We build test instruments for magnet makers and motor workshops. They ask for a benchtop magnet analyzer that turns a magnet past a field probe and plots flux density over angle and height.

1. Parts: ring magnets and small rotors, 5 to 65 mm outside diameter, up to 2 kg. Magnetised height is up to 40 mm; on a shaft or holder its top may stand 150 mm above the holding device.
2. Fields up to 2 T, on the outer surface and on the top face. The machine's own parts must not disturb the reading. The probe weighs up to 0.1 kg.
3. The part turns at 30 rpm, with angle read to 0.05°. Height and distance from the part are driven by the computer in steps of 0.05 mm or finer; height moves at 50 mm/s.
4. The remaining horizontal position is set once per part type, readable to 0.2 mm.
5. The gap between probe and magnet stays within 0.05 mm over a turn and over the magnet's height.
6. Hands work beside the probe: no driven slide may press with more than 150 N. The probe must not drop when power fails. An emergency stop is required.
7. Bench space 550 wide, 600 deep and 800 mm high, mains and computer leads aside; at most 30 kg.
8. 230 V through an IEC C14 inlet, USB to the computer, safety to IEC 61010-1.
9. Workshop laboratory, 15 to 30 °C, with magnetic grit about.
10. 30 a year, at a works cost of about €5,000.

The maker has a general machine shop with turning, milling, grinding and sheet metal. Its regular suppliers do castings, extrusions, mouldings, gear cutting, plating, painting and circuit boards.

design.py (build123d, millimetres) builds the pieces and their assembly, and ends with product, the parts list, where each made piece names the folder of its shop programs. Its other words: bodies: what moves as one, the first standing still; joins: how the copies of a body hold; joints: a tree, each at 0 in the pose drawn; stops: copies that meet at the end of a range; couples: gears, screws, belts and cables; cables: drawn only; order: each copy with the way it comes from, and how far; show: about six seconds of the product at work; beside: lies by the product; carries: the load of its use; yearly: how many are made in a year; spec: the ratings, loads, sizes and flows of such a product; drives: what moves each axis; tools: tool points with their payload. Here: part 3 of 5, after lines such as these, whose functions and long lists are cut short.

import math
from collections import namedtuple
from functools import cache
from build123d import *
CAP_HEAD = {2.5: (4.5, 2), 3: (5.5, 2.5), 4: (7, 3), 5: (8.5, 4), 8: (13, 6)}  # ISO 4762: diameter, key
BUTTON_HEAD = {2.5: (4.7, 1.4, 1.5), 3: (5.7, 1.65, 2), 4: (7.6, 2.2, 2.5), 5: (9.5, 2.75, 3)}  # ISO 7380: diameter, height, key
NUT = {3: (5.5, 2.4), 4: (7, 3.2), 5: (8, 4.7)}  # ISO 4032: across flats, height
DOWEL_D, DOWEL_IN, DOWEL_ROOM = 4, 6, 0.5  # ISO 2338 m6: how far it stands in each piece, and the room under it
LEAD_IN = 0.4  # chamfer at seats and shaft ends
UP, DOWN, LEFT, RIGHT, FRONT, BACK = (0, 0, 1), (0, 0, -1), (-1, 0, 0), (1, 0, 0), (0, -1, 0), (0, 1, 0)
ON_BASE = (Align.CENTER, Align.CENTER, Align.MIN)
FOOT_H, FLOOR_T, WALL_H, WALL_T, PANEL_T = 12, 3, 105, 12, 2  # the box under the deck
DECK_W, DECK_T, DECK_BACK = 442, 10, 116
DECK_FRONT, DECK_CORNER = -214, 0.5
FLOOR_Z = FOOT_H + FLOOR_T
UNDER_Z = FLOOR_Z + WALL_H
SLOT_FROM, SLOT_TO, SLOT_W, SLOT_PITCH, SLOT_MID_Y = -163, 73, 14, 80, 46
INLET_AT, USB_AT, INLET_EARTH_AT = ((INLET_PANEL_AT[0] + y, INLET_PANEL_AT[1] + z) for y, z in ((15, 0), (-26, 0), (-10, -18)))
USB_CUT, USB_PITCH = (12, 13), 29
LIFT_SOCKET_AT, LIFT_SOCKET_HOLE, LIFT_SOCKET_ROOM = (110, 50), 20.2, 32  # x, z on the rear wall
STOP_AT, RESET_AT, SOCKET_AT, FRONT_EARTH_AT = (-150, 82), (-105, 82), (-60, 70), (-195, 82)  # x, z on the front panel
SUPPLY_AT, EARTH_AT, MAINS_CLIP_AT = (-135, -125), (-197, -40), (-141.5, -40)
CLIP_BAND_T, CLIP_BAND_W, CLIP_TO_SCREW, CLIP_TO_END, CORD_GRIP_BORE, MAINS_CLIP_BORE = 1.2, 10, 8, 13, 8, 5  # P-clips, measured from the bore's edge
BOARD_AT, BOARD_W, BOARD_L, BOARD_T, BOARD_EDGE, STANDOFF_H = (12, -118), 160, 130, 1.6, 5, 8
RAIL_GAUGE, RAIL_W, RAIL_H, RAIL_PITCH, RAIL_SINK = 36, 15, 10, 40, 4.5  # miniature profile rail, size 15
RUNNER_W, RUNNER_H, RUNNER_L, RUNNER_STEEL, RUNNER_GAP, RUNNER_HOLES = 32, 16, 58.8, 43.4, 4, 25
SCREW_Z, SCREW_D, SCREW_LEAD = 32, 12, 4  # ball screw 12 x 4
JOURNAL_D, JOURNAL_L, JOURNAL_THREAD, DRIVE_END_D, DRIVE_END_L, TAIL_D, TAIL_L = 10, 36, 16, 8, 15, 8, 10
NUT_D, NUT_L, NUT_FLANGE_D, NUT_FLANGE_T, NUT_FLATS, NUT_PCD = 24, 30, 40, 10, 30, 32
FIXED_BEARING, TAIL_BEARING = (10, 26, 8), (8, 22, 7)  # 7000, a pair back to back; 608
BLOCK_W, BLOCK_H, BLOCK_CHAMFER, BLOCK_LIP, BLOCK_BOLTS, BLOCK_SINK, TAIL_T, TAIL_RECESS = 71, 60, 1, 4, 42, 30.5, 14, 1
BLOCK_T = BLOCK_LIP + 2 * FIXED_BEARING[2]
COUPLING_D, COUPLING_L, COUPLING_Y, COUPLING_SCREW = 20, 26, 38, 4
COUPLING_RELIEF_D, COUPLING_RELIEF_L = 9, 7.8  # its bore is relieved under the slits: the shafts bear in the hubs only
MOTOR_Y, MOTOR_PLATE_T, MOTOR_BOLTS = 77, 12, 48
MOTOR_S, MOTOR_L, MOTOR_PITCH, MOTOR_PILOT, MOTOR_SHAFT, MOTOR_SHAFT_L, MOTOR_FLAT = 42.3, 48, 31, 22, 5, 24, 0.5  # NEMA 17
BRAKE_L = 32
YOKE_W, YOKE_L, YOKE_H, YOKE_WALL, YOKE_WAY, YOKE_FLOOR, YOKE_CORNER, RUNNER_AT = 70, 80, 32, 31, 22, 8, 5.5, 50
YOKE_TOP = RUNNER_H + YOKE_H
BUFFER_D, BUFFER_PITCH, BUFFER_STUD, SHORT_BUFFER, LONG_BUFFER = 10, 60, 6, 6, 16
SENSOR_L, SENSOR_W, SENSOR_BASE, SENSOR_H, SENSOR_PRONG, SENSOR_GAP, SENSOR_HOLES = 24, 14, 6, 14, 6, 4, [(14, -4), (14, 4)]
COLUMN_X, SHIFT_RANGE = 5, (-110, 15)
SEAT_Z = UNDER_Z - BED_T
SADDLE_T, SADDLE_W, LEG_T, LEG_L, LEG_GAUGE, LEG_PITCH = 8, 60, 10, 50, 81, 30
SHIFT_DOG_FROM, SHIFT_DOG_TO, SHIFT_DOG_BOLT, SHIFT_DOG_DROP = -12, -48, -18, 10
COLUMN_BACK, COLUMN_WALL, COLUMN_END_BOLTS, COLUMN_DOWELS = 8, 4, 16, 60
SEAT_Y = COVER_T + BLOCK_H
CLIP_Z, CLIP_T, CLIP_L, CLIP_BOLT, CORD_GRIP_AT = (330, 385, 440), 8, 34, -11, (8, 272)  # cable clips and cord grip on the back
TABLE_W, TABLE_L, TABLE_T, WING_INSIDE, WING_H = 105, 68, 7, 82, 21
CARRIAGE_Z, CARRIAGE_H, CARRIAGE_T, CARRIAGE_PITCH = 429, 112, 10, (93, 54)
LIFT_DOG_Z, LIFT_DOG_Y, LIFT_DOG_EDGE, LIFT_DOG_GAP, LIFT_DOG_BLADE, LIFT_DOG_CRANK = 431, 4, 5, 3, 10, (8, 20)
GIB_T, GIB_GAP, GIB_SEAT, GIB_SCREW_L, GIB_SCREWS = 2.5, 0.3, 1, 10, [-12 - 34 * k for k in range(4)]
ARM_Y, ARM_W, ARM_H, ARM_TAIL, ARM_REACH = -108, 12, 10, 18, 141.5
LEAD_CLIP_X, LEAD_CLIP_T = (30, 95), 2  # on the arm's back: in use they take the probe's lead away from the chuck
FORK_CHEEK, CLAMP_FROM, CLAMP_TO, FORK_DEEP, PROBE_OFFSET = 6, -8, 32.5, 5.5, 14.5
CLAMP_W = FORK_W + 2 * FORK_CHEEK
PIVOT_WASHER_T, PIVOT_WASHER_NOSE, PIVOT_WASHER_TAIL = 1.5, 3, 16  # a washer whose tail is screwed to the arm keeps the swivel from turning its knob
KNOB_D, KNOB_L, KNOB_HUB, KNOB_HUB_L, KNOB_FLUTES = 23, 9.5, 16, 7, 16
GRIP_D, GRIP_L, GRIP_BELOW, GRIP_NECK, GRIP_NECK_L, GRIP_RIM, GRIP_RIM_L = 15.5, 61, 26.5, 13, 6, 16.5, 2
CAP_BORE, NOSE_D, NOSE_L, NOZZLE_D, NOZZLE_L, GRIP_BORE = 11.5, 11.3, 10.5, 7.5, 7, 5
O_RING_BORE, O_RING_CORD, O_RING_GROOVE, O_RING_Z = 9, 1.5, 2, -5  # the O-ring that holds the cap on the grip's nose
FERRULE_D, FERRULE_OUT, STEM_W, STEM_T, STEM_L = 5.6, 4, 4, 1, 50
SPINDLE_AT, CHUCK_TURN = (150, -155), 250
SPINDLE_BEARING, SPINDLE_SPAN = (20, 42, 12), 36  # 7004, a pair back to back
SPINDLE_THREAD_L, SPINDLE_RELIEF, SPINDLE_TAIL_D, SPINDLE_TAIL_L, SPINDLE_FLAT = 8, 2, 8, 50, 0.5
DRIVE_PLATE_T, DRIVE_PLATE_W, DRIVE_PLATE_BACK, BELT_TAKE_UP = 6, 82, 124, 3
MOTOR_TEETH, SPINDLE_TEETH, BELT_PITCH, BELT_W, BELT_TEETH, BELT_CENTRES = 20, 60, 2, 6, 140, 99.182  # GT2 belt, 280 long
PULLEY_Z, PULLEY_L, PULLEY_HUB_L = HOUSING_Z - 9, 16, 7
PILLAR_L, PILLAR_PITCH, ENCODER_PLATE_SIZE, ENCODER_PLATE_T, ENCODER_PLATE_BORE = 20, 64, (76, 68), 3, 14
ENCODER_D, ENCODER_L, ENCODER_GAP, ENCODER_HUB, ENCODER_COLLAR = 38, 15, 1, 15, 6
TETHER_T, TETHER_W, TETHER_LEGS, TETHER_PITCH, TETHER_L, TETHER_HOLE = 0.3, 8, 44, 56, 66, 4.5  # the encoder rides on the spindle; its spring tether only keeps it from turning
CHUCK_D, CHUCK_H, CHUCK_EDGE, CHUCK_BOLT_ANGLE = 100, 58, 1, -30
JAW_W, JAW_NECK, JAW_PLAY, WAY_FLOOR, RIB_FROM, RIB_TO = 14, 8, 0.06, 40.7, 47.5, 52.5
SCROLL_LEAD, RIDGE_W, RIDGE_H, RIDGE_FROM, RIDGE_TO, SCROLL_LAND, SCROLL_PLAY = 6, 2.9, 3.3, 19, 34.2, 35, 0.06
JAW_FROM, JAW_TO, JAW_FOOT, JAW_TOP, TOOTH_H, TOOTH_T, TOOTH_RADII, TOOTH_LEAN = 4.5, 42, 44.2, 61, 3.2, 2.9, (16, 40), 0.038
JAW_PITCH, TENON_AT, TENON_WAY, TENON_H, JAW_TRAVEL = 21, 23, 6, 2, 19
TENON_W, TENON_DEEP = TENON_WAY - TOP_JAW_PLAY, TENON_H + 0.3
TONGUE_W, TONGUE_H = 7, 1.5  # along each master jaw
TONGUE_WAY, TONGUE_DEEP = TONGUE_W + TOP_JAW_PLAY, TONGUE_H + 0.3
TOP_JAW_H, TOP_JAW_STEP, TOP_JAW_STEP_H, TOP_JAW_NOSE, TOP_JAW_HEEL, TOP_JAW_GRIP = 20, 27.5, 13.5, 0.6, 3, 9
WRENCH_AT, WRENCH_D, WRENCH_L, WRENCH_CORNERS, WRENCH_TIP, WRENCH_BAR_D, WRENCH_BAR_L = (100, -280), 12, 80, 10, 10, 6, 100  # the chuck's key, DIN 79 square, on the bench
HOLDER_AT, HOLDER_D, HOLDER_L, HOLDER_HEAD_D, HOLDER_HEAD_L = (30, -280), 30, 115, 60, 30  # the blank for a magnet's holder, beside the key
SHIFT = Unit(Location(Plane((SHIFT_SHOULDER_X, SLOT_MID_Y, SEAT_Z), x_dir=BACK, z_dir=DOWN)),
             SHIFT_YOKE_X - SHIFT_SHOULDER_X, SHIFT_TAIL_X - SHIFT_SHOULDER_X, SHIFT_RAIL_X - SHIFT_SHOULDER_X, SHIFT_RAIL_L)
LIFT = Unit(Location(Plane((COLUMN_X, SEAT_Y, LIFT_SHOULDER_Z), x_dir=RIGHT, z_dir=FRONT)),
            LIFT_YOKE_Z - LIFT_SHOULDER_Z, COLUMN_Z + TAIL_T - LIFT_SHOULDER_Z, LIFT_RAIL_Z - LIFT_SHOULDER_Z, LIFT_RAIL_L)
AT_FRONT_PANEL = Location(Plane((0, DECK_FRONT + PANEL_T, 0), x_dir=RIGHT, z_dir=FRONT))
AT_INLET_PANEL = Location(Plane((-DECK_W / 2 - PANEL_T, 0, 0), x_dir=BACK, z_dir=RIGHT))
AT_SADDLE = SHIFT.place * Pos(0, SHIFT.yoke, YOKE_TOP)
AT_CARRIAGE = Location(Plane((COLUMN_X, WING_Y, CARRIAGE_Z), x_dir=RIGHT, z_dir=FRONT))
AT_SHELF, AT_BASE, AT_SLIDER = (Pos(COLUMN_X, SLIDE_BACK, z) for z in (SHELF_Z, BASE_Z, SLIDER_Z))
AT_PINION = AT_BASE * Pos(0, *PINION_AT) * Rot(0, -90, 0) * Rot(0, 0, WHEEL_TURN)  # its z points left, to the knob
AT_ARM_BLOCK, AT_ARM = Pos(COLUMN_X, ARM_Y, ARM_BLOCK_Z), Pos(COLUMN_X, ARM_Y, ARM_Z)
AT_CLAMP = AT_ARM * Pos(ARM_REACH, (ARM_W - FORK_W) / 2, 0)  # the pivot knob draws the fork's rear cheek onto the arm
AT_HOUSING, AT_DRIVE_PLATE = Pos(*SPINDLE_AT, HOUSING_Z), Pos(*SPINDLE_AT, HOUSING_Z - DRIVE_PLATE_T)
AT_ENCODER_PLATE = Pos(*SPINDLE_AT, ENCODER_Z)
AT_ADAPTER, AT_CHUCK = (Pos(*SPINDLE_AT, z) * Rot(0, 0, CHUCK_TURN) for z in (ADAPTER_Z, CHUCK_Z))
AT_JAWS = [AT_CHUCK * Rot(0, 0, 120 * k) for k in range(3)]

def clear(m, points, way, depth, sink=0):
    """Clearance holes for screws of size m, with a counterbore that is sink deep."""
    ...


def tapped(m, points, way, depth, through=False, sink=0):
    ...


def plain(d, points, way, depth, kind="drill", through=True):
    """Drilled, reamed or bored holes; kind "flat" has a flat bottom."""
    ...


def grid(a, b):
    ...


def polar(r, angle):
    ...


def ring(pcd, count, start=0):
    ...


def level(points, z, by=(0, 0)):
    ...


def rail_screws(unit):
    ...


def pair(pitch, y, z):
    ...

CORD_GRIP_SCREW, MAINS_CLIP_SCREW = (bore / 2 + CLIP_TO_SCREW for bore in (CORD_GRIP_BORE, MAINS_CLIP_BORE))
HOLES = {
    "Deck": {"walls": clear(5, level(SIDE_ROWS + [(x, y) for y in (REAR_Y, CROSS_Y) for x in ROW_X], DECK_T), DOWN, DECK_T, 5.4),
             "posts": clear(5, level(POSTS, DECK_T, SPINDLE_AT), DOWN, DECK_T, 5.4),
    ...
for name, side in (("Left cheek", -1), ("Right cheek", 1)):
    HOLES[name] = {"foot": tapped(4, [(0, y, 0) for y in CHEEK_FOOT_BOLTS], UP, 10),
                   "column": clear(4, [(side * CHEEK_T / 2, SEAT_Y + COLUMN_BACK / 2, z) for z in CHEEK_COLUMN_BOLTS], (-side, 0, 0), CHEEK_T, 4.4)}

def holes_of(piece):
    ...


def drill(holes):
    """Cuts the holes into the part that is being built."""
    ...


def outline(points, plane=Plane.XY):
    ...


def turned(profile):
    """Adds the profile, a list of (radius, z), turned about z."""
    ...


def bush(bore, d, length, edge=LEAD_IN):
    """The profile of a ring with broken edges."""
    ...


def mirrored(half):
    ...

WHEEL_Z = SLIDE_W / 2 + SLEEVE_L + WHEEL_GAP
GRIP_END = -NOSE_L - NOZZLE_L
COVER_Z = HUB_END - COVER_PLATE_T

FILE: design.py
def master_jaw(number):
    """The teeth of each jaw stand a third of the lead further out than those of the one before."""
    first = RIDGE_FROM - 1.5 * SCROLL_LEAD + SCROLL_LEAD * (number % 3 - 1) / 3
    half = JAW_W / 2

    def arc(x, radius):
        sag = radius - math.sqrt(radius ** 2 - half ** 2)
        return (x - sag - TOOTH_LEAN * half, -half), (x, 0), (x - sag + TOOTH_LEAN * half, half)

    with BuildPart() as jaw:
        with Locations((JAW_FROM, 0, JAW_FOOT)):
            Box(JAW_TO - JAW_FROM, JAW_W, JAW_TOP - JAW_FOOT, align=(Align.MIN, Align.CENTER, Align.MIN))
        with BuildSketch(Plane.XY.offset(JAW_FOOT)):
            for x in (first + k * SCROLL_LEAD for k in range(5)):
                out, back = arc(x + TOOTH_T / 2, TOOTH_RADII[0]), arc(x - TOOTH_T / 2, TOOTH_RADII[1])
                with BuildLine():
                    ThreePointArc(*out)
                    Line(out[2], back[2])
                    ThreePointArc(*back)
                    Line(back[0], out[0])
                make_face()
        extrude(amount=TOOTH_H, dir=DOWN)
        with Locations(*[(0, side * half, (RIB_FROM + RIB_TO) / 2) for side in (-1, 1)]):  # grooves for the body's ribs
            Box(CHUCK_D, JAW_W - JAW_NECK, RIB_TO - RIB_FROM + JAW_PLAY, mode=Mode.SUBTRACT)
        with Locations((JAW_FROM, 0, JAW_TOP)):
            Box(JAW_TO - JAW_FROM, TONGUE_W, TONGUE_H, align=(Align.MIN, Align.CENTER, Align.MIN))
        with Locations((TENON_AT, 0, JAW_TOP)):
            Box(TENON_WAY, JAW_W, 2 * TENON_DEEP, mode=Mode.SUBTRACT)
        drill(holes_of("Master jaw"))
    return jaw.part


def make_master_jaw_1():
    return master_jaw(1)


def make_master_jaw_2():
    return master_jaw(2)


def make_master_jaw_3():
    return master_jaw(3)


def top_jaw_plan(nose):
    land = nose * math.tan(math.radians(60)) - 0.05
    half = [(nose, land), (nose + (JAW_W / 2 - land) / math.tan(math.radians(60)), JAW_W / 2), (JAW_TO - TOP_JAW_HEEL, JAW_W / 2), (JAW_TO, JAW_W / 2 - TOP_JAW_HEEL)]
    return half + [(x, -y) for x, y in reversed(half)]


def make_top_jaw():  # screwed down with its tenon pushed outward, as the work pushes it; the three noses are then ground in the chuck that they stay on
    with BuildPart() as jaw:
        extrude(outline(top_jaw_plan(TOP_JAW_NOSE)), amount=TOP_JAW_H, dir=UP)
        with Locations((TOP_JAW_STEP, 0, TOP_JAW_STEP_H)):
            Box(JAW_TO, JAW_W, TOP_JAW_H, align=(Align.MIN, Align.CENTER, Align.MIN), mode=Mode.SUBTRACT)
        with Locations((TENON_AT, 0, 0)):
            Box(TENON_W, JAW_W, TENON_H, align=(Align.CENTER, Align.CENTER, Align.MAX))
        with Locations((0, 0, TONGUE_DEEP)):
            Box(JAW_TO, TONGUE_WAY, TONGUE_DEEP + TENON_H, align=(Align.MIN, Align.CENTER, Align.MAX), mode=Mode.SUBTRACT)
        drill(holes_of("Top jaw"))
    return jaw.part


# ================================================================ bought parts
def shank(m, length):
    tip = 0.12 * m
    return [(0, -length), (m / 2 - tip, -length), (m / 2, tip - length), (m / 2, 0)]


def hexagon(across_flats, z):
    with BuildSketch(Plane.XY.offset(z)) as sketch:
        RegularPolygon(across_flats / 2, 6, major_radius=False)
    return sketch.sketch


@cache
def make_cap_screw(m, length):
    head, key = CAP_HEAD[m]
    with BuildPart() as screw:
        turned(shank(m, length) + [(head / 2, 0), (head / 2, 0.9 * m), (head / 2 - 0.08 * m, m), (0, m)])
        extrude(hexagon(key, m), amount=-0.55 * m, mode=Mode.SUBTRACT)
    return screw.part


@cache
def make_button_screw(m, length):
    head, high, key = BUTTON_HEAD[m]
    with BuildPart() as screw:
        with BuildSketch(Plane.XZ):
            with BuildLine():
                Polyline((0.65 * key, high), (0, high), *shank(m, length), (head / 2, 0), (head / 2, 0.15 * high))
                RadiusArc((head / 2, 0.15 * high), (0.65 * key, high), -0.6 * head)
            make_face()
        revolve(axis=Axis.Z)
        extrude(hexagon(key, high), amount=-0.6 * high, mode=Mode.SUBTRACT)
    return screw.part


def make_countersunk_screw():  # ISO 10642 M3 x 10
    with BuildPart() as screw:
        turned(shank(3, 10)[:-1] + [(1.5, -1.86), (3.36, 0), (0, 0)])
        extrude(hexagon(2, 0), amount=-1.3, mode=Mode.SUBTRACT)
    return screw.part


@cache
def make_set_screw(m, length):
    with BuildPart() as screw:
        turned(shank(m, length) + [(0, 0)])
        extrude(hexagon(m / 2, 0), amount=-m / 2, mode=Mode.SUBTRACT)
    return screw.part


def hexagon_ring(m, across_flats, length):
    with BuildPart() as nut:
        extrude(hexagon(across_flats, 0), amount=length)
        Hole(m / 2)
    return nut.part


@cache
def make_nut(m):
    return hexagon_ring(m, *NUT[m])


THIN_NUT_T = 1.5


def make_thin_nut():  # ISO 4035 M3
    return hexagon_ring(3, NUT[3][0], THIN_NUT_T)


@cache
def make_dowel(d, length):
    with BuildPart() as pin:
        Cylinder(d / 2, length, align=ON_BASE)
        chamfer(pin.edges().filter_by(GeomType.CIRCLE), d / 10)
    return pin.part


def make_standoff():
    return hexagon_ring(3, 5.5, STANDOFF_H)


def make_pillar():
    with BuildPart() as pillar:
        extrude(hexagon(7, 0), amount=PILLAR_L)
        Cylinder(2, PILLAR_L + DRIVE_PLATE_T - 0.5, align=ON_BASE)
        Cylinder(2, 8, align=ON_BASE, mode=Mode.SUBTRACT)
    return pillar.part


@cache
def make_ring(bore, d, length):
    with BuildPart() as part:
        Cylinder(d / 2, length, align=ON_BASE)
        Hole(bore / 2)
    return part.part


RING_SPLIT = {FIXED_BEARING: 15.1, TAIL_BEARING: 12.5, SPINDLE_BEARING: 27}


def bearing_ring(bore, d, length):
    with BuildPart() as race:
        turned(bush(bore, d, length, 0.3))
    return race.part


def make_inner_ring(bearing):
    return bearing_ring(bearing[0], RING_SPLIT[bearing], bearing[2])


def make_outer_ring(bearing):
    return bearing_ring(RING_SPLIT[bearing] + 0.6, bearing[1], bearing[2])


def make_lock_nut(bore, d, length, nose):
    with BuildPart() as nut:
        turned([(bore / 2, 0), (nose / 2, 0), (d / 2, 1), (d / 2, length), (bore / 2, length)])
        with PolarLocations(d / 2, 4):
            Box(3, 3, 2 * length, mode=Mode.SUBTRACT)
    return nut.part


CIRCLIP_GROOVE, CIRCLIP_T, TAIL_SEAT = 7.6, 0.8, TAIL_D + 0.004  # the tail bearing's seat is k5


def make_circlip():
    with BuildPart() as clip:
        add(make_ring(CIRCLIP_GROOVE, 11, CIRCLIP_T))
        Box(TAIL_D, 1.5, 2 * CIRCLIP_T, align=(Align.MIN, Align.CENTER, Align.CENTER), mode=Mode.SUBTRACT)
    return clip.part


def rail_section(play):
    side, waist = RAIL_W / 2 + play, RAIL_W / 2 - 1.2 + play
    return outline(mirrored([(side, -play), (side, 4.5), (waist, 5.8), (waist, 6.8), (side, 8), (side, RAIL_H - 0.5 + play), (side - 0.5, RAIL_H + play)]), Plane.XZ)


def rail_holes(unit):
    return clear(3, [(0, y - unit.rail, RAIL_H) for x, y in rail_screws(unit) if x > 0], DOWN, RAIL_H, RAIL_SINK)


def make_rail(unit):
    with BuildPart() as rail:
        extrude(rail_section(0), amount=unit.rail_length / 2, both=True)
        drill(rail_holes(unit))
    return rail.part


RUNNER_THREADS = tapped(3, level(grid(RUNNER_HOLES, RUNNER_HOLES), RUNNER_H), DOWN, 4, True)


def make_runner():
    with BuildPart() as runner:
        with Locations((0, 0, RUNNER_GAP)):
            Box(RUNNER_W, RUNNER_STEEL, RUNNER_H - RUNNER_GAP, align=ON_BASE)
            Box(RUNNER_W - 1, RUNNER_L, RUNNER_H - RUNNER_GAP - 0.6, align=ON_BASE)  # end caps with wipers
        extrude(rail_section(0.15), amount=RUNNER_L, both=True, mode=Mode.SUBTRACT)
        drill(RUNNER_THREADS)
    return runner.part


def make_ball_screw(unit):  # its z runs toward the motor
    tail, end, groove = unit.tail - TAIL_RECESS, JOURNAL_L + DRIVE_END_L, unit.tail - TAIL_RECESS - TAIL_BEARING[2]
    with BuildPart() as screw:
        turned([(0, tail - TAIL_L), (TAIL_D / 2 - LEAD_IN, tail - TAIL_L), (TAIL_D / 2, tail - TAIL_L + LEAD_IN), (TAIL_D / 2, groove - 0.9), (CIRCLIP_GROOVE / 2, groove - 0.9),
                (CIRCLIP_GROOVE / 2, groove), (TAIL_SEAT / 2, groove), (TAIL_SEAT / 2, tail), (SCREW_D / 2, tail), (SCREW_D / 2, 0), (JOURNAL_D / 2, 0), (JOURNAL_D / 2, JOURNAL_L - 0.6),
                (JOURNAL_D / 2 - 0.6, JOURNAL_L), (DRIVE_END_D / 2, JOURNAL_L), (DRIVE_END_D / 2, end - LEAD_IN), (DRIVE_END_D / 2 - LEAD_IN, end), (0, end)])
        with Locations((DRIVE_END_D / 2 - MOTOR_FLAT, 0, COUPLING_Y)):
            Box(DRIVE_END_D, DRIVE_END_D, DRIVE_END_L, align=(Align.MIN, Align.CENTER, Align.MIN), mode=Mode.SUBTRACT)
    return screw.part


NUT_HOLES = clear(4, level(ring(NUT_PCD, 4, 45), -NUT_FLANGE_T), UP, NUT_FLANGE_T)


def make_ball_nut():
    with BuildPart() as nut:
        with BuildSketch():
            Circle(NUT_FLANGE_D / 2)
            Rectangle(NUT_FLATS, NUT_FLANGE_D, mode=Mode.INTERSECT)
        extrude(amount=-NUT_FLANGE_T)
        Cylinder(NUT_D / 2, NUT_L, align=ON_BASE)
        chamfer(nut.edges().group_by(Axis.Z)[-1], 0.8)
        Hole(SCREW_D / 2 + 0.2)
        drill(NUT_HOLES)
    return nut.part


COUPLING_THREADS = [h for z, bore in ((COUPLING_SCREW, DRIVE_END_D), (COUPLING_L - COUPLING_SCREW, MOTOR_SHAFT))
                    for h in tapped(4, [(COUPLING_D / 2, 0, z)], LEFT, (COUPLING_D - bore) / 2 + 1, True)]


def make_coupling():
    with BuildPart() as coupling:
        add(make_ring(MOTOR_SHAFT, COUPLING_D, COUPLING_L))
        Cylinder(DRIVE_END_D / 2, COUPLING_L / 2, align=ON_BASE, mode=Mode.SUBTRACT)
        with Locations((0, 0, COUPLING_L / 2)):
            Cylinder(COUPLING_RELIEF_D / 2, COUPLING_RELIEF_L, mode=Mode.SUBTRACT)
        for k in range(4):  # the slits that make it flexible
            with Locations(Location((0, 0, COUPLING_L / 2 + 2.4 * (k - 1.5)), (0, 0, 180 * k))), Locations((6, 0, 0)):
                Box(COUPLING_D, COUPLING_D, 0.6, align=(Align.MAX, Align.CENTER, Align.CENTER), mode=Mode.SUBTRACT)
        drill(COUPLING_THREADS)
    return coupling.part


MOTOR_THREADS = tapped(3, level(grid(MOTOR_PITCH, MOTOR_PITCH), 0), DOWN, 4.5, True)
MOTOR_LEAD = (0, -MOTOR_S / 2 - 5, 5 - MOTOR_L)


def make_motor():
    with BuildPart() as motor:
        for top, long, corner in ((0, 8, 3), (-8, MOTOR_L - 17, 5), (9 - MOTOR_L, 9, 3)):  # front cap, stator, rear cap
            with BuildSketch(Plane.XY.offset(top)) as section:
                Rectangle(MOTOR_S, MOTOR_S)
                chamfer(section.vertices(), corner)
            extrude(amount=-long)
        Cylinder(MOTOR_PILOT / 2, 2, align=ON_BASE)
        with Locations(MOTOR_LEAD):  # keyed socket
            Box(16, 6, 8, align=(Align.CENTER, Align.MIN, Align.CENTER))
        drill(MOTOR_THREADS + plain(MOTOR_SHAFT + 0.2, [(0, 0, 2)], DOWN, MOTOR_L - 2))
    return motor.part


def make_motor_shaft():
    with BuildPart() as shaft:
        turned([(0, 4.2 - MOTOR_L), (MOTOR_SHAFT / 2, 4.2 - MOTOR_L), (MOTOR_SHAFT / 2, MOTOR_SHAFT_L - 0.3), (MOTOR_SHAFT / 2 - 0.3, MOTOR_SHAFT_L), (0, MOTOR_SHAFT_L)])
        with Locations((MOTOR_SHAFT / 2 - MOTOR_FLAT, 0, MOTOR_SHAFT_L - 15)):
            Box(MOTOR_SHAFT, MOTOR_SHAFT, MOTOR_SHAFT_L, align=(Align.MIN, Align.CENTER, Align.MIN), mode=Mode.SUBTRACT)
    return shaft.part


def make_brake():
    with BuildPart() as brake:
        turned([(0, 0), (MOTOR_S / 2 - 1, 0), (MOTOR_S / 2 - 1, 2 - BRAKE_L), (MOTOR_S / 2 - 3, -BRAKE_L), (0, -BRAKE_L)])
    return brake.part


def make_buffer(length):
    with BuildPart() as buffer:
        turned(shank(4, BUFFER_STUD) + [(BUFFER_D / 2, 0), (BUFFER_D / 2, length - 1), (BUFFER_D / 2 - 1, length), (0, length)])
    return buffer.part


SENSOR_FIXING = plain(3.2, level(SENSOR_HOLES, SENSOR_BASE), DOWN, SENSOR_BASE)
SENSOR_LEAD_AT = (SENSOR_L - SENSOR_PRONG / 2, 0, SENSOR_BASE / 2)

def make_sensor():
    with BuildPart() as sensor:
        with Locations((-SENSOR_PRONG / 2, 0, 0)):
            Box(SENSOR_L, SENSOR_W, SENSOR_BASE, align=(Align.MIN, Align.CENTER, Align.MIN))
        with GridLocations(0, (SENSOR_W + SENSOR_GAP) / 2, 1, 2):
            Box(SENSOR_PRONG, (SENSOR_W - SENSOR_GAP) / 2, SENSOR_H, align=ON_BASE)
        drill(SENSOR_FIXING)
    return sensor.part


CLIP_HOLE = clear(3, [(CLIP_BOLT, 0, CLIP_T)], DOWN, CLIP_T)


def make_cable_clip():
    with BuildPart() as clip:
        Box(CLIP_L, 10, CLIP_T, align=ON_BASE)
        chamfer(clip.edges().filter_by(Axis.Y).group_by(Axis.Z)[-1], 1.5)
        with Locations((4, 0, 0)):
            Box(18, 10, 5.6, align=ON_BASE, mode=Mode.SUBTRACT)
        drill(CLIP_HOLE)
    return clip.part


def make_o_ring():
    with BuildPart() as o_ring:
        Torus((O_RING_BORE + O_RING_CORD) / 2, O_RING_CORD / 2)
    return o_ring.part


def make_p_clip(bore):  # drawn shut
    with BuildPart() as clip:
        with BuildSketch(Plane.XZ):
            Rectangle(bore / 2 + CLIP_TO_END, 2 * CLIP_BAND_T, align=(Align.MIN, Align.MIN))
            with Locations((0, bore / 2 + CLIP_BAND_T)):
                Circle(bore / 2 + CLIP_BAND_T)
                Circle(bore / 2, mode=Mode.SUBTRACT)
        extrude(amount=CLIP_BAND_W / 2, both=True)
        fillet(clip.edges().filter_by(Axis.Z).group_by(Axis.X)[-1], 4)
        drill(plain(4.4, [(bore / 2 + CLIP_TO_SCREW, 0, 0)], UP, 2 * CLIP_BAND_T))
    return clip.part


LEAD_CLIP_HOLE = clear(3, [(0, 0, LEAD_CLIP_T)], DOWN, LEAD_CLIP_T)


def make_lead_clip():  # the lead snaps in
    with BuildPart() as clip:
        with Locations((-4, 0, 0)):
            Box(18, 9, LEAD_CLIP_T, align=(Align.MIN, Align.CENTER, Align.MIN))
        with BuildSketch(Plane.YZ.offset(6)):
            Rectangle(4, 4, align=(Align.CENTER, Align.MIN))
            with Locations((0, 6)):
                Circle(3.2)
                Circle(2, mode=Mode.SUBTRACT)
                Rectangle(3.2, 4, align=(Align.CENTER, Align.MIN), mode=Mode.SUBTRACT)
        extrude(amount=8)
        drill(LEAD_CLIP_HOLE)
    return clip.part


WASHER_T, SMALL_WASHER_T = 0.8, 0.5


def make_toothed_washer():  # drawn flat, as it lies under its nut
    with BuildPart() as washer:
        add(make_ring(4.3, 8, WASHER_T))
        with PolarLocations(4, 11):
            Box(1.6, 0.5, 3 * WASHER_T, mode=Mode.SUBTRACT)
    return washer.part


def make_pulley(teeth, bore, flange, hub, m):  # GT2, hub first
    tip = teeth * BELT_PITCH / 2 / math.pi - 0.254
    with BuildPart() as pulley:
        with BuildSketch(Plane.XY.offset(PULLEY_HUB_L)):
            Circle(tip)
            with PolarLocations(tip, teeth):
                Rectangle(1.5, 1.3, mode=Mode.SUBTRACT)
        extrude(amount=PULLEY_L - PULLEY_HUB_L)
        with Locations((0, 0, PULLEY_HUB_L), (0, 0, PULLEY_L - 1)):
            Cylinder(flange / 2, 1, align=ON_BASE)
        Cylinder(hub / 2, PULLEY_HUB_L, align=ON_BASE)
        Hole(bore / 2)
        drill(pulley_thread(bore, hub, m))
    return pulley.part


def pulley_thread(bore, hub, m):
    return tapped(m, [(hub / 2, 0, PULLEY_HUB_L / 2)], LEFT, (hub - bore) / 2 + 1, True)


def make_belt():  # drawn to the land between its teeth
    radii = [teeth * BELT_PITCH / 2 / math.pi for teeth in (SPINDLE_TEETH, MOTOR_TEETH)]
    lean = math.degrees(math.asin((radii[0] - radii[1]) / BELT_CENTRES))
    with BuildPart() as belt:
        for offset, mode in ((0.376, Mode.ADD), (-0.25, Mode.SUBTRACT)):
            big, small = (r + offset for r in radii)
            (a, b), (c, d) = polar(big, lean), polar(small, lean)
            with BuildSketch():
                with BuildLine():
                    ThreePointArc((a, b), (0, -big), (-a, b))
                    ThreePointArc((c, BELT_CENTRES + d), (0, BELT_CENTRES + small), (-c, BELT_CENTRES + d))
                    Line((a, b), (c, BELT_CENTRES + d))
                    Line((-a, b), (-c, BELT_CENTRES + d))
                make_face()
            extrude(amount=BELT_W / 2, both=True, mode=mode)
    return belt.part


ENCODER_FIXING = plain(TETHER_HOLE, [(0, side * TETHER_PITCH / 2, -TETHER_T) for side in (-1, 1)], UP, TETHER_T)  # wide, so that the tether finds its own place
ENCODER_THREAD = tapped(3, [(ENCODER_HUB / 2, 0, -ENCODER_L - ENCODER_COLLAR / 2)], LEFT, (ENCODER_HUB - SPINDLE_TAIL_D) / 2 + 0.5, True)


def make_encoder():
    with BuildPart() as encoder:
        with Locations((0, 0, -ENCODER_L)):
            add(make_ring(ENCODER_HUB + 0.2, ENCODER_D, ENCODER_L - ENCODER_GAP))
    return encoder.part


def make_encoder_tether():
    leg, foot, under = TETHER_LEGS / 2, TETHER_L / 2, -ENCODER_L - TETHER_T
    section = mirrored([(leg, -ENCODER_L), (leg, 0), (foot, 0), (foot, -TETHER_T), (leg + TETHER_T, -TETHER_T), (leg + TETHER_T, under)])
    with BuildPart() as tether:
        extrude(outline(section, Plane.YZ), amount=TETHER_W / 2, both=True)
        with Locations((0, 0, under)):
            Cylinder(ENCODER_D / 2 - 4, TETHER_T, align=ON_BASE)
            Cylinder(ENCODER_HUB / 2 + 2, TETHER_T, align=ON_BASE, mode=Mode.SUBTRACT)
        drill(ENCODER_FIXING)
    return tether.part


def make_encoder_hub():
    with BuildPart() as hub:
        with Locations((0, 0, -ENCODER_L - ENCODER_COLLAR)):
            add(make_ring(SPINDLE_TAIL_D, ENCODER_HUB, ENCODER_L + ENCODER_COLLAR - 1))
        drill(ENCODER_THREAD)
    return hub.part


def make_knob(m, stud, d=KNOB_D, head=KNOB_L, hub=KNOB_HUB_L):
    with BuildPart() as knob:
        neck = [(KNOB_HUB / 2, 0), (KNOB_HUB / 2, hub)] if hub else []
        turned(shank(m, stud) + neck + [(d / 2 - 0.6, hub), (d / 2, hub + 0.6), (d / 2, hub + head - 1.2), (d / 2 - 1.2, hub + head), (0, hub + head)])
        with Locations((0, 0, hub + 3)), PolarLocations(d / 2 + 0.6, KNOB_FLUTES):
            Cylinder(1.4, head, align=ON_BASE, mode=Mode.SUBTRACT)
    return knob.part


FERRULE_IN = 10
HALL_Z = GRIP_END - FERRULE_OUT - STEM_L + 1.5


def make_hall_stem():
    with BuildPart() as stem:
        with Locations((0, 0, GRIP_END - FERRULE_OUT)):
            Cylinder(GRIP_BORE / 2 - 0.03, FERRULE_OUT + FERRULE_IN, align=ON_BASE)
            Cylinder(FERRULE_D / 2, FERRULE_OUT, align=ON_BASE)  # its shoulder stops on the grip
            Box(STEM_T, STEM_W, STEM_L, align=(Align.CENTER, Align.CENTER, Align.MAX))
        with Locations((STEM_T / 2, 0, HALL_Z)):  # the Hall element
            Box(1, 2, 2)
    return stem.part


def make_plug():  # from its cable clamp, along z, to its coupling ring
    with BuildPart() as plug:
        turned([(0, 0), (4.5, 0), (4.5, 4), (7, 6), (8, 9), (8, 25), (10, 25.5), (10, 37), (9, 38), (8, 38), (8, 29), (6.45, 29), (6.45, 42), (0, 42)])  # mates with a GX16 socket
        with Locations((0, 0, 42)), PolarLocations(3.8, 4, 45):
            Cylinder(0.8, 20, mode=Mode.SUBTRACT)
        with Locations((0, 0, 2.5)):
            Box(14, 5, 4)
        with Locations((0, 0, 27)), PolarLocations(10.3, 24):
            Cylinder(0.7, 9, align=ON_BASE, mode=Mode.SUBTRACT)
    return plug.part


FOOT_SEAT = 3.4


def make_rubber_foot():
    with BuildPart() as foot:
        turned([(2.65, 0), (12.5, 0), (10.5, -FOOT_H), (5.5, -FOOT_H), (5.5, -FOOT_SEAT), (2.65, -FOOT_SEAT)])
    return foot.part


LUG_T = 0.8


def make_earth_lug():
    with BuildPart() as lug:
        with BuildSketch():
            Circle(4)
            Rectangle(15, 4, align=(Align.MIN, Align.CENTER))
            Circle(2.15, mode=Mode.SUBTRACT)
        extrude(amount=LUG_T)
        with Locations((12, 0, 1.5)):
            Cylinder(2.2, 7, rotation=(0, 90, 0))
    return lug.part


USB_THREADS = tapped(3, [(0, side * USB_PITCH / 2, 0) for side in (-1, 1)], UP, 7, True)
USB_L = 28


def make_usb_socket():
    with BuildPart() as usb:
        with BuildSketch():
            SlotCenterToCenter(USB_PITCH, 9, rotation=90)
        extrude(amount=8)
        Box(16, 18, USB_L, align=ON_BASE)
        Box(8.5, 8, 9, align=ON_BASE, mode=Mode.SUBTRACT)
        drill(USB_THREADS)
    return usb.part


# ---------------------------------------------------------------- enclosed power supply
PSU_L = 129  # length
PSU_W = 97  # width
PSU_H = 30  # height
PSU_HOLES = [[-52.5, -38.5], [-52.5, 38.5], [52.5, -38.5], [52.5, 38.5]]  # threaded holes in the base, x and y
PSU_THREAD = 3  # their thread
PSU_SCREW_IN, PSU_HOLE_L = 3, 3.6  # how deep a screw may enter the base; the hole's depth
PSU_ENDS = 7  # screw terminals
PSU_PITCH = 9.5  # terminals, centre to centre
PSU_STEP = 17  # length of the terminals' end
PSU_VENTS = [12, 10]  # ventilation holes along and across
PSU_VENT_X = -8.5  # middle of the ventilation holes
PSU_EDGE = PSU_L / 2 - PSU_STEP  # the cover ends here, the terminals begin
PSU_SIDE = -PSU_W / 2 + 3 + PSU_ENDS * PSU_PITCH / 2  # middle of the terminals
PSU_STRIP = PSU_STEP - 2, PSU_ENDS * PSU_PITCH + 1.5, PSU_H - 5  # the terminal strip, over its barriers


def make_psu_supply():
    edge, side = PSU_EDGE, PSU_SIDE
    low = Align.CENTER, Align.CENTER, Align.MIN
    with BuildPart() as supply:
        with Locations((-PSU_STEP / 2, 0, 0)):
            Box(PSU_L - PSU_STEP, PSU_W, PSU_H, align=low)
        Box(PSU_L, PSU_W, PSU_SCREW_IN + 1, align=low)  # the chassis and its board
        with Locations((edge + PSU_STEP / 2 - 1, side, 0)):
            Box(*PSU_STRIP[:2], PSU_H - 13, align=low)
        with Locations(*[(edge + PSU_STEP / 2 - 1, side + (k - PSU_ENDS / 2) * PSU_PITCH, 0) for k in range(PSU_ENDS + 1)]):
            Box(PSU_STRIP[0], 1.5, PSU_STRIP[2], align=low)
        with Locations(*[(edge + PSU_STEP / 2, side + (k + 0.5 - PSU_ENDS / 2) * PSU_PITCH, PSU_H - 13) for k in range(PSU_ENDS)]):
            Cylinder(PSU_PITCH * 0.35, 2.5, align=low)  # terminal screws
        with Locations(*[(edge + PSU_STEP / 2, side + (k + 0.5 - PSU_ENDS / 2) * PSU_PITCH, PSU_H - 10.5) for k in range(PSU_ENDS)]):
            Box(PSU_PITCH * 0.6, 1, 1.6, mode=Mode.SUBTRACT)
        with Locations(Location((edge, PSU_W / 2 - 5, PSU_H / 2), (0, 90, 0))):
            Cylinder(2.5, 4, align=low)  # trims the output voltage
        with Locations((PSU_VENT_X, 0, PSU_H)):
            with GridLocations(8, 8, *PSU_VENTS):
                Cylinder(2.5, 2, mode=Mode.SUBTRACT)
        with Locations(*[(x, y, 0) for x, y in PSU_HOLES]):
            Cylinder(PSU_THREAD / 2, PSU_HOLE_L, align=low, mode=Mode.SUBTRACT)
    return supply.part


def make_terminal_cover():  # clips over the strip's end barriers; a notch for each lead
    long, wide, high = PSU_STRIP
    over = Align.MIN, Align.CENTER, Align.MAX
    with BuildPart() as cover:
        with Locations((PSU_EDGE, PSU_SIDE, high + 1)):
            Box(long + 1, wide + 2, 10, align=over)
        with Locations((PSU_EDGE, PSU_SIDE, high)):
            Box(long, wide - 0.06, 10, align=over, mode=Mode.SUBTRACT)
        with Locations((PSU_EDGE, PSU_SIDE, high - 2.5)), GridLocations(0, PSU_PITCH, 1, PSU_ENDS):
            Box(long + 1, 4, 10, align=over, mode=Mode.SUBTRACT)
    return cover.part


# ---------------------------------------------------------------- mains inlet
INLET_W = 50  # overall width
INLET_H = 51.5  # overall height
INLET_CORE = 31  # width of the flange without its screw lugs
INLET_T = 3  # flange thickness
INLET_CUT_W = 27.5  # cut-out width
INLET_CUT_H = 47.5  # cut-out height
INLET_CUT_R = 2  # largest corner radius of the cut-out
INLET_SCREWS = [-20, 20]  # screws from the middle, along x
INLET_SCREW = 3.4  # screw hole, countersunk for M3
INLET_INLET_Y = -13.5  # middle of the inlet from the middle of the cut-out
INLET_FUSE_Y = [0.3]  # middle of the fuse drawer
INLET_SWITCH_Y = 14  # middle of the switch
INLET_TILT = 9  # the rocker's tilt to either side
INLET_BEHIND = 24  # depth of the body behind the panel's outside
INLET_TAB = 4.8  # tab width, 0.8 thick
INLET_TAB_L = 8  # tab length
INLET_TABS = [(-7, INLET_INLET_Y - 2), (7, INLET_INLET_Y - 2), (0, INLET_INLET_Y + 2),  # neutral, fused live, earth
              *[(x, INLET_SWITCH_Y + y) for y in (-3.5, 3.5) for x in (-4, 4)]]  # into the switch, and out of it
RECEPTACLE_Z, RECEPTACLE_L, RECEPTACLE_GAP = -INLET_BEHIND - 1, 19, 0.74  # its spring rolls grip the tab


def make_inlet_inlet():
    floor = INLET_T - 16.5  # the pins stand on it
    with BuildPart() as inlet:
        with BuildSketch():
            RectangleRounded(INLET_CORE, INLET_H, 2)
            for x in INLET_SCREWS:
                with Locations((x, 0)):
                    Circle(INLET_W / 2 - abs(x))
            make_hull()
        extrude(amount=INLET_T)
        with BuildSketch():
            RectangleRounded(INLET_CUT_W - 0.4, INLET_CUT_H - 0.4, INLET_CUT_R + 0.3)
        extrude(amount=-INLET_BEHIND)
        with BuildSketch(Plane.XY.offset(INLET_T)):
            with Locations((0, INLET_INLET_Y)):
                Polygon((-12.3, -8.3), (12.3, -8.3), (12.3, 3.3), (7.3, 8.3), (-7.3, 8.3), (-12.3, 3.3), align=None)
        extrude(amount=-16.5, mode=Mode.SUBTRACT)
        with Locations((-7, INLET_INLET_Y - 2, floor - 0.5), (7, INLET_INLET_Y - 2, floor - 0.5), (0, INLET_INLET_Y + 2, floor - 0.5)):
            Box(2, 4, 15.5, align=(Align.CENTER, Align.CENTER, Align.MIN))
        with Locations(*level(INLET_TABS, -INLET_BEHIND)):
            Box(0.8, INLET_TAB, 2 * INLET_TAB_L)
        with Locations((0, INLET_SWITCH_Y, INLET_T)):
            Box(19.2, 13, 18, mode=Mode.SUBTRACT)  # the rocker's well
        for x in INLET_SCREWS:
            with Locations((x, 0, INLET_T)):
                CounterSinkHole(INLET_SCREW / 2, 3.36, counter_sink_angle=90)
        for y in INLET_FUSE_Y:
            with BuildSketch(Plane.XY.offset(INLET_T)):
                with Locations((0, y)):
                    Rectangle(24, 8)
                    Rectangle(23, 7, mode=Mode.SUBTRACT)
                with Locations((0, y - 3)):
                    Rectangle(7, 2)  # notch to pull the drawer out
            extrude(amount=-1.5, mode=Mode.SUBTRACT)
    return inlet.part


def make_receptacle():  # fully insulated, for a 4.8 tab
    down = Align.CENTER, Align.CENTER, Align.MAX
    with BuildPart() as receptacle:
        Box(3.6, 6.6, RECEPTACLE_L, align=down)
        Box(RECEPTACLE_GAP, INLET_TAB, INLET_TAB_L, align=down, mode=Mode.SUBTRACT)
        drill(plain(2.4, [(0, 0, -RECEPTACLE_L)], UP, 6))
    return receptacle.part


BOOT_WALL, BOOT_GRIP, BOOT_END, BOOT_HOLE, BOOT_HOLE_Y = 1, 0.1, 65, 8, 16
BOOT_INSIDE = INLET_CUT_W - 0.4 - 2 * BOOT_GRIP, INLET_CUT_H - 0.4 - 2 * BOOT_GRIP
TIE_W, TIE_T, TIE_Z = 2.5, 1, -19


def make_inlet_boot():  # tied over the inlet's body, with room for the receptacles and for their leads to bend
    with BuildPart() as boot:
        with BuildSketch(Plane.XY.offset(-PANEL_T)):
            RectangleRounded(*[size + 2 * BOOT_WALL for size in BOOT_INSIDE], INLET_CUT_R + BOOT_WALL)
        extrude(amount=PANEL_T - BOOT_END)
        with BuildSketch():
            RectangleRounded(*BOOT_INSIDE, INLET_CUT_R + 0.2)
        extrude(amount=BOOT_WALL - BOOT_END, mode=Mode.SUBTRACT)
        drill(plain(BOOT_HOLE, [(0, BOOT_HOLE_Y, -BOOT_END)], UP, BOOT_WALL))
    return boot.part


def make_boot_tie():  # drawn tight, with its tail cut off
    inside = [size + 2 * (BOOT_WALL - BOOT_GRIP) for size in BOOT_INSIDE]
    with BuildPart() as tie:
        with BuildSketch(Plane.XY.offset(TIE_Z)):
            RectangleRounded(*[size + 2 * TIE_T for size in inside], INLET_CUT_R + BOOT_WALL + TIE_T)
            with Locations((inside[0] / 2, 0)):
                Rectangle(4, 4.5, align=(Align.MIN, Align.CENTER))
            RectangleRounded(*inside, INLET_CUT_R + BOOT_WALL, mode=Mode.SUBTRACT)
        extrude(amount=TIE_W / 2, both=True)
    return tie.part


def make_inlet_rocker():
    with BuildPart() as rocker:
        with BuildSketch(Plane.XZ):
            Polygon((-8.8, 3.2), (0, 1.8), (8.8, 3.2), (8.2, -3), (-8.2, -3), align=None)
        extrude(amount=6.3, both=True)
    return rocker.part.moved(Location((0, INLET_SWITCH_Y, INLET_T - 1), (0, -INLET_TILT, 0)))


# ---------------------------------------------------------------- stop button
STOP_D = 22  # threaded body in the hole
STOP_COLLAR = 29.5  # collar diameter
STOP_COLLAR_H = 11  # collar height
STOP_HEAD = 30  # mushroom head diameter
STOP_HEAD_H = 19  # head height
STOP_RISE = 39  # head's top above the panel
STOP_TRAVEL = 5  # travel to the latch
STOP_PANEL = 2  # panel thickness that it is drawn for
STOP_MAX_PANEL = 5  # thickest panel
STOP_NUT = 29  # fixing ring diameter
STOP_NUT_H = 6  # fixing ring height
STOP_DEEP = 47  # depth behind the panel's front
STOP_BLOCK_W = 10  # width of one contact block
STOP_BLOCK_L = 38  # length of the contact blocks
STOP_BLOCKS = 1  # contact blocks side by side
STOP_SCREW = 5.5  # head of a terminal screw, turned from behind


def make_stop_body():
    with BuildPart() as body:
        Cylinder(STOP_COLLAR / 2, STOP_COLLAR_H, align=(Align.CENTER, Align.CENTER, Align.MIN))
        fillet(body.edges().group_by(Axis.Z)[-1], 1.2)
        Cylinder(STOP_D / 2, STOP_MAX_PANEL + STOP_NUT_H + 2, rotation=(180, 0, 0), align=(Align.CENTER, Align.CENTER, Align.MIN))
        with Locations((0, 0, STOP_COLLAR_H)):
            Cylinder(0.41 * STOP_D + 0.15, 2 * STOP_TRAVEL + 2, mode=Mode.SUBTRACT)  # the head's stem slides here
    return body.part


def make_stop_head():
    with BuildPart() as head:
        with Locations((0, 0, STOP_RISE - STOP_HEAD_H / 2)):
            Cylinder(STOP_HEAD / 2, STOP_HEAD_H)
        fillet(head.edges().group_by(Axis.Z)[-1], 0.5 * STOP_HEAD_H)
        fillet(head.edges().group_by(Axis.Z)[0], 1.5)
        with Locations((0, 0, STOP_COLLAR_H - 0.8)):
            Cylinder(0.41 * STOP_D, STOP_RISE - STOP_COLLAR_H - 2, align=(Align.CENTER, Align.CENTER, Align.MIN))
        with BuildSketch(Plane.XY.offset(STOP_RISE)):  # arrows that show the way to turn
            for a in (0, 120, 240):
                SlotArc(CenterArc((0, 0), 0.19 * STOP_HEAD, a, 60), 0.035 * STOP_HEAD)
                with Locations(Location((0.19 * STOP_HEAD * math.cos(math.radians(a)), 0.19 * STOP_HEAD * math.sin(math.radians(a)), 0), (0, 0, a + 30))):
                    RegularPolygon(0.07 * STOP_HEAD, 3)
        extrude(amount=-0.7, mode=Mode.SUBTRACT)
    return head.part


def make_stop_nut():
    with BuildPart() as nut:
        with Locations((0, 0, -STOP_PANEL - STOP_NUT_H / 2)):
            Cylinder(STOP_NUT / 2, STOP_NUT_H)
            with PolarLocations(STOP_NUT / 2, 12):
                Cylinder(0.05 * STOP_NUT, STOP_NUT_H, mode=Mode.SUBTRACT)
            Cylinder(STOP_D / 2, STOP_NUT_H, mode=Mode.SUBTRACT)
    return nut.part


def make_stop_contacts():
    top = -STOP_MAX_PANEL - STOP_NUT_H - 2
    with BuildPart() as contacts:
        with Locations((0, 0, top - 3)):
            Box(STOP_COLLAR, STOP_COLLAR, 6)  # coupling on the body's end
        fillet(contacts.edges().filter_by(Axis.Z), 2)
        with Locations((0, 0, (top - 6 - STOP_DEEP) / 2)):
            with GridLocations(STOP_BLOCK_W, 0, STOP_BLOCKS, 1):
                Box(STOP_BLOCK_W - 0.3, STOP_BLOCK_L, STOP_DEEP + top - 6)
        with GridLocations(STOP_BLOCK_W, STOP_BLOCK_L, STOP_BLOCKS, 2):
            with Locations((0, 0, 8 - STOP_DEEP)):
                Box(4.5, 12, 4.5, mode=Mode.SUBTRACT)  # the wire goes in at the block's end
        with GridLocations(STOP_BLOCK_W, STOP_BLOCK_L - 10, STOP_BLOCKS, 2):
            with Locations((0, 0, -STOP_DEEP)):
                Cylinder(STOP_SCREW / 2 + 0.5, 6, mode=Mode.SUBTRACT)
            with Locations((0, 0, 2.2 - STOP_DEEP)):
                Cylinder(STOP_SCREW / 2, 2.4)  # terminal screw, sunk
            with Locations((0, 0, 1 - STOP_DEEP)):
                Box(STOP_SCREW, 1, 1.6, mode=Mode.SUBTRACT)
    return contacts.part


# ---------------------------------------------------------------- reset button
RESET_BARREL = 16  # barrel thread, major diameter
RESET_HEAD = 18  # head diameter
RESET_HEAD_H = 2  # head height
RESET_BUTTON = 12  # button diameter
RESET_RAISE = 0.3  # how far the button stands above the head
RESET_TRAVEL = 2.5  # button travel
RESET_THREAD_L = 15  # threaded length behind the panel's front
RESET_DEPTH = 26  # depth behind the panel's front, without the tabs
RESET_TABS = 8  # tabs, centre to centre
RESET_TAB_L = 7  # tab length
RESET_NUT = 18  # nut across flats
RESET_NUT_T = 3  # nut thickness


def make_reset_body():
    with BuildPart() as body:
        turned([(0, -RESET_DEPTH), (RESET_BARREL / 2 - 1, -RESET_DEPTH), (RESET_BARREL / 2 - 1, -RESET_THREAD_L), (RESET_BARREL / 2, -RESET_THREAD_L), (RESET_BARREL / 2, 0),
                (RESET_HEAD / 2, 0), (RESET_HEAD / 2, RESET_HEAD_H - 0.8), (RESET_HEAD / 2 - 0.8, RESET_HEAD_H), (0, RESET_HEAD_H)])
        with Locations(*pair(RESET_TABS, 0, -RESET_DEPTH - RESET_TAB_L / 2)):
            Box(0.5, 2.8, RESET_TAB_L)
        with Locations((0, 0, RESET_HEAD_H - 2.6 - RESET_TRAVEL)):
            Cylinder(RESET_BUTTON / 2 + 0.1, 9, align=ON_BASE, mode=Mode.SUBTRACT)
    return body.part


def make_reset_button():
    with BuildPart() as button:
        with Locations((0, 0, RESET_HEAD_H - 2.5)):
            Cylinder(RESET_BUTTON / 2, 2.5 + RESET_RAISE, align=ON_BASE)
        fillet(button.edges().sort_by(Axis.Z)[-1], 0.25)
    return button.part


# ---------------------------------------------------------------- sockets for the probe and the lift
# Pins on a circle and in the middle, that circle, the thread (pitch 1), from the panel's back to the front end, the flange,
# from the panel's back to the insert's end, the solder cups' length, the bore for the plug, and the nut across flats.
Socket = namedtuple("Socket", "pins middle circle thread front flange back cup inside nut")
PROBE_SOCKET = Socket(4, 0, 7.6, 16, 11.5, 19, 7.5, 4.5, 13.2, 18)  # GX16
LIFT_SOCKET = Socket(9, 1, 12, 20, 13, 24, 8.5, 5, 17, 23)  # GX20
SOCKET_PIN, SOCKET_FLANGE_T, SOCKET_NUT_T = 1.5, 2.5, 2
LIFT_PLUG_RING, LIFT_PLUG_END, LIFT_PLUG_CLAMP = 4.5, 46, 12


def pins_of(socket):
    return ring(socket.circle, socket.pins, 90 + 180 / socket.pins) + [(0, 0)] * socket.middle


def make_socket_shell(socket):
    bore, r = socket.inside / 2, socket.thread / 2
    with BuildPart() as shell:
        turned([(bore, -socket.back), (r, -socket.back), (r, -SOCKET_FLANGE_T), (socket.flange / 2, -SOCKET_FLANGE_T), (socket.flange / 2, 0), (r, 0),
                (r, socket.front - LEAD_IN), (r - LEAD_IN, socket.front), (bore + LEAD_IN, socket.front), (bore, socket.front - LEAD_IN)])
        with Locations((0, bore, 0)):  # the slot for the plug's key
            Box(2.2, 1.2, socket.front, align=ON_BASE, mode=Mode.SUBTRACT)
    return shell.part


def make_socket_insert(socket):
    with BuildPart() as insert:
        with BuildSketch(Plane.XY.offset(-socket.back)):
            Circle(socket.inside / 2)
            with Locations(*pins_of(socket)):
                Circle(SOCKET_PIN / 2, mode=Mode.SUBTRACT)
        extrude(amount=socket.back + 1)
    return insert.part


def make_socket_pins(socket):
    with BuildPart() as pins:
        with Locations(*level(pins_of(socket), -socket.back - socket.cup)):
            Cylinder(SOCKET_PIN / 2, socket.cup + socket.back + socket.front - 2, align=ON_BASE)
            Cylinder(0.32 * SOCKET_PIN, socket.cup - 0.5, align=ON_BASE, mode=Mode.SUBTRACT)  # hollow ends for the solder
        chamfer(pins.faces().group_by(Axis.Z)[-1].edges(), 0.2 * SOCKET_PIN)
    return pins.part


def make_panel_nut(d, across_flats, z, thickness):
    with BuildPart() as nut:
        extrude(hexagon(across_flats, z), amount=thickness)
        Hole(d / 2 + 0.04)
    return nut.part


def make_lift_plug():  # screwed home on its socket; its coupling ring is drawn as one with it
    sleeve, r, end = LIFT_SOCKET.inside / 2 - 0.15, LIFT_SOCKET.thread / 2, LIFT_SOCKET.front
    with BuildPart() as plug:
        turned([(0, 1.5), (sleeve, 1.5), (sleeve, end), (r, end), (r, LIFT_PLUG_RING), (11.75, LIFT_PLUG_RING), (11.75, 16.5), (10.5, 16.5), (10.5, 35), (7, 38), (7, LIFT_PLUG_END), (0, LIFT_PLUG_END)])
        with Locations((0, 0, LIFT_PLUG_RING)), PolarLocations(12, 24):
            Cylinder(0.6, 12, align=ON_BASE, mode=Mode.SUBTRACT)
        with Locations((0, 0, LIFT_PLUG_END - 3.5)):  # the cable clamp
            Box(21, 5, 5)
        drill(plain(SOCKET_PIN + 0.06, level(pins_of(LIFT_SOCKET), 0), UP, end) + plain(CORD_GRIP_BORE, [(0, 0, LIFT_PLUG_END)], DOWN, LIFT_PLUG_CLAMP))
    return plug.part


# ================================================================ assembly
def seats(place, holes, under=0):
    """Where screws stand in these holes: on the counterbore's floor, shank along the hole."""
    return [place * Location(Plane(h.at + h.way * (h.sink + under), z_dir=-h.way)) for h in holes]


def screws(place, piece, group):
    return seats(place, HOLES[piece][group])


def dowels(place, piece):
    """Where dowels stand that are pressed into this piece's blind holes."""
    return seats(place, HOLES[piece]["dowels"], DOWEL_IN)


def on_axis(unit, y):
    """On the ball screw: z toward the motor, x away from the seat."""
    return unit.place * Location(Plane((0, y, SCREW_Z), x_dir=UP, z_dir=BACK))


def rails_of(unit):
    return [unit.place * Pos(side * RAIL_GAUGE / 2, unit.rail, 0) for side in (-1, 1)]


def runners_of(unit):
    return [unit.place * Pos(side * RAIL_GAUGE / 2, unit.yoke + RUNNER_AT, 0) for side in (-1, 1)]


UNITS = (SHIFT, LIFT)
AT_BLOCKS = [unit.place for unit in UNITS]
AT_TAILS = [unit.place * Pos(0, unit.tail, 0) for unit in UNITS]
AT_MOTOR_PLATES = [unit.place * Pos(0, MOTOR_Y, 0) for unit in UNITS]
AT_CAPS = [unit.place * Location(Plane((0, BLOCK_T - BLOCK_LIP, SCREW_Z), x_dir=RIGHT, z_dir=BACK)) for unit in UNITS]
AT_YOKES = [unit.place * Pos(0, unit.yoke, RUNNER_H) for unit in UNITS]
AT_NUTS = [on_axis(unit, unit.yoke) for unit in UNITS]
AT_COUPLINGS = [on_axis(unit, COUPLING_Y) for unit in UNITS]
AT_MOTORS = [on_axis(unit, MOTOR_Y) * Rot(180, 0, 0) for unit in UNITS]
AT_MOTOR_CASES = [place * Rot(0, 0, 180) for place in AT_MOTORS]  # their sockets to the front and to the left
AT_SPINDLE_MOTOR = AT_HOUSING * Pos(0, BELT_CENTRES, 0) * Rot(180, 0, 0)
AT_SPINDLE_MOTOR_CASE = AT_SPINDLE_MOTOR * Rot(0, 0, -90)
AT_PULLEYS = [Pos(SPINDLE_AT[0], SPINDLE_AT[1] + y, PULLEY_Z) * Rot(180, 0, 0) for y in (0, BELT_CENTRES)]
SPINDLE_PULLEY, MOTOR_PULLEY = (SPINDLE_TAIL_D, 20, 4), (MOTOR_SHAFT, 16, 3)  # bore, hub, set screw
AT_SHIFT_DOG = AT_SADDLE * Pos(0, 0, SADDLE_T + SHIFT_DOG_DROP)
AT_LIFT_DOG = Location(Plane((COLUMN_X - TABLE_W / 2 - LIFT_DOG_GAP, LIFT_DOG_Y, LIFT_DOG_Z), x_dir=BACK, z_dir=LEFT))
AT_LEGS = [Pos(COLUMN_X, SLOT_MID_Y + side * LEG_GAUGE / 2, SEAT_Z - YOKE_TOP) for side in (-1, 1)]
AT_CLIPS = [Location(Plane((COLUMN_X, SEAT_Y + COLUMN_BACK, z), x_dir=RIGHT, z_dir=BACK)) for z in CLIP_Z]
AT_DRIVE_KNOB = AT_PINION * Pos(0, 0, WHEEL_Z)
AT_CHUCK_COVER = AT_CHUCK * Pos(0, 0, COVER_Z)
AT_TOP_JAWS = [jaw * Pos(0, 0, JAW_TOP) for jaw in AT_JAWS]
AT_WRENCH = Pos(*WRENCH_AT, WRENCH_D / 2) * Rot(0, 90, 0) * Rot(0, 0, math.degrees(math.asin((WRENCH_D - WRENCH_BAR_D) / WRENCH_BAR_L)))  # one end of its bar is down
AT_HOLDER = Pos(*HOLDER_AT, 0)
AT_INLET = Location(Plane((-DECK_W / 2 - PANEL_T, *INLET_AT), x_dir=FRONT, z_dir=LEFT))
AT_STOP, AT_RESET, AT_SOCKET = AT_FRONT_PANEL * Pos(*STOP_AT, PANEL_T), AT_FRONT_PANEL * Pos(*RESET_AT, PANEL_T), AT_FRONT_PANEL * Pos(*SOCKET_AT, 0)
AT_LIFT_SOCKET = Location(Plane((LIFT_SOCKET_AT[0], DECK_BACK - PANEL_T, LIFT_SOCKET_AT[1]), x_dir=LEFT, z_dir=BACK))
AT_USB = AT_INLET_PANEL * Pos(*USB_AT, PANEL_T)
AT_EARTHS = [Pos(*EARTH_AT, FLOOR_Z),  # z points off the bared metal: floor, inlet panel, front panel, deck
             Location(Plane((-DECK_W / 2, *INLET_EARTH_AT), x_dir=UP, z_dir=RIGHT)),
             Location(Plane((FRONT_EARTH_AT[0], DECK_FRONT + PANEL_T, FRONT_EARTH_AT[1]), x_dir=DOWN, z_dir=BACK)),
             Location(Plane((*EARTH_AT, UNDER_Z), x_dir=RIGHT, z_dir=DOWN))]
OVER_NUT, BOND_TURNS = WASHER_T + NUT[4][1], (-25, 48, -100, 12)  # the leads to supply, inlet panel, front panel and deck fan out
AT_LUGS = [AT_EARTHS[0] * Pos(0, 0, WASHER_T) * Rot(0, 0, 5),  # the inlet's earth lies under a nut of its own
           *[AT_EARTHS[0] * Pos(0, 0, OVER_NUT + k * LUG_T) * Rot(0, 0, turn) for k, turn in enumerate(BOND_TURNS, 1)],
           *[place * Pos(0, 0, OVER_NUT) for place in AT_EARTHS[1:3]], AT_EARTHS[3] * Pos(0, 0, WASHER_T)]
AT_CORD_GRIP = Location(Plane((COLUMN_X + CORD_GRIP_AT[0], SEAT_Y + COLUMN_BACK, CORD_GRIP_AT[1]), x_dir=LEFT, z_dir=BACK))
AT_MAINS_CLIP = Pos(*MAINS_CLIP_AT, FLOOR_Z)
AT_GRIP_WASHERS = [place * Pos(x, 0, 2 * CLIP_BAND_T) for place, x in ((AT_CORD_GRIP, CORD_GRIP_SCREW), (AT_MAINS_CLIP, MAINS_CLIP_SCREW))]
AT_GIB_SCREWS = [AT_SLIDER * Pos(0, y, 0) for y in GIB_SCREWS]
AT_LEAD_CLIPS = [*[AT_ARM * Location(Plane((x, ARM_W / 2, 0), x_dir=RIGHT, z_dir=BACK)) for x in LEAD_CLIP_X],
                 AT_CARRIAGE * Location(Plane((TABLE_W / 2, 0, CARRIAGE_T / 2), x_dir=FRONT, z_dir=RIGHT))]
AT_TETHER_WASHERS = seats(AT_ENCODER_PLATE, ENCODER_FIXING)
ARM_STUD, PIVOT_STUD, PROBE_STUD, LOCK_STUD = 20, 25, 12, 25
AT_ARM_KNOB = AT_ARM * Pos(0, 0, ARM_H / 2)
AT_PIVOT_WASHER = AT_CLAMP * Pos(0, CLAMP_W / 2, 0) * Rot(-90, 0, 0)
AT_PIVOT_KNOB = AT_PIVOT_WASHER * Pos(0, 0, PIVOT_WASHER_T)
AT_PROBE_KNOB = AT_CLAMP * Pos(PROBE_OFFSET + GRIP_D / 2 + PROBE_STUD, 0, 0) * Rot(0, 90, 0)
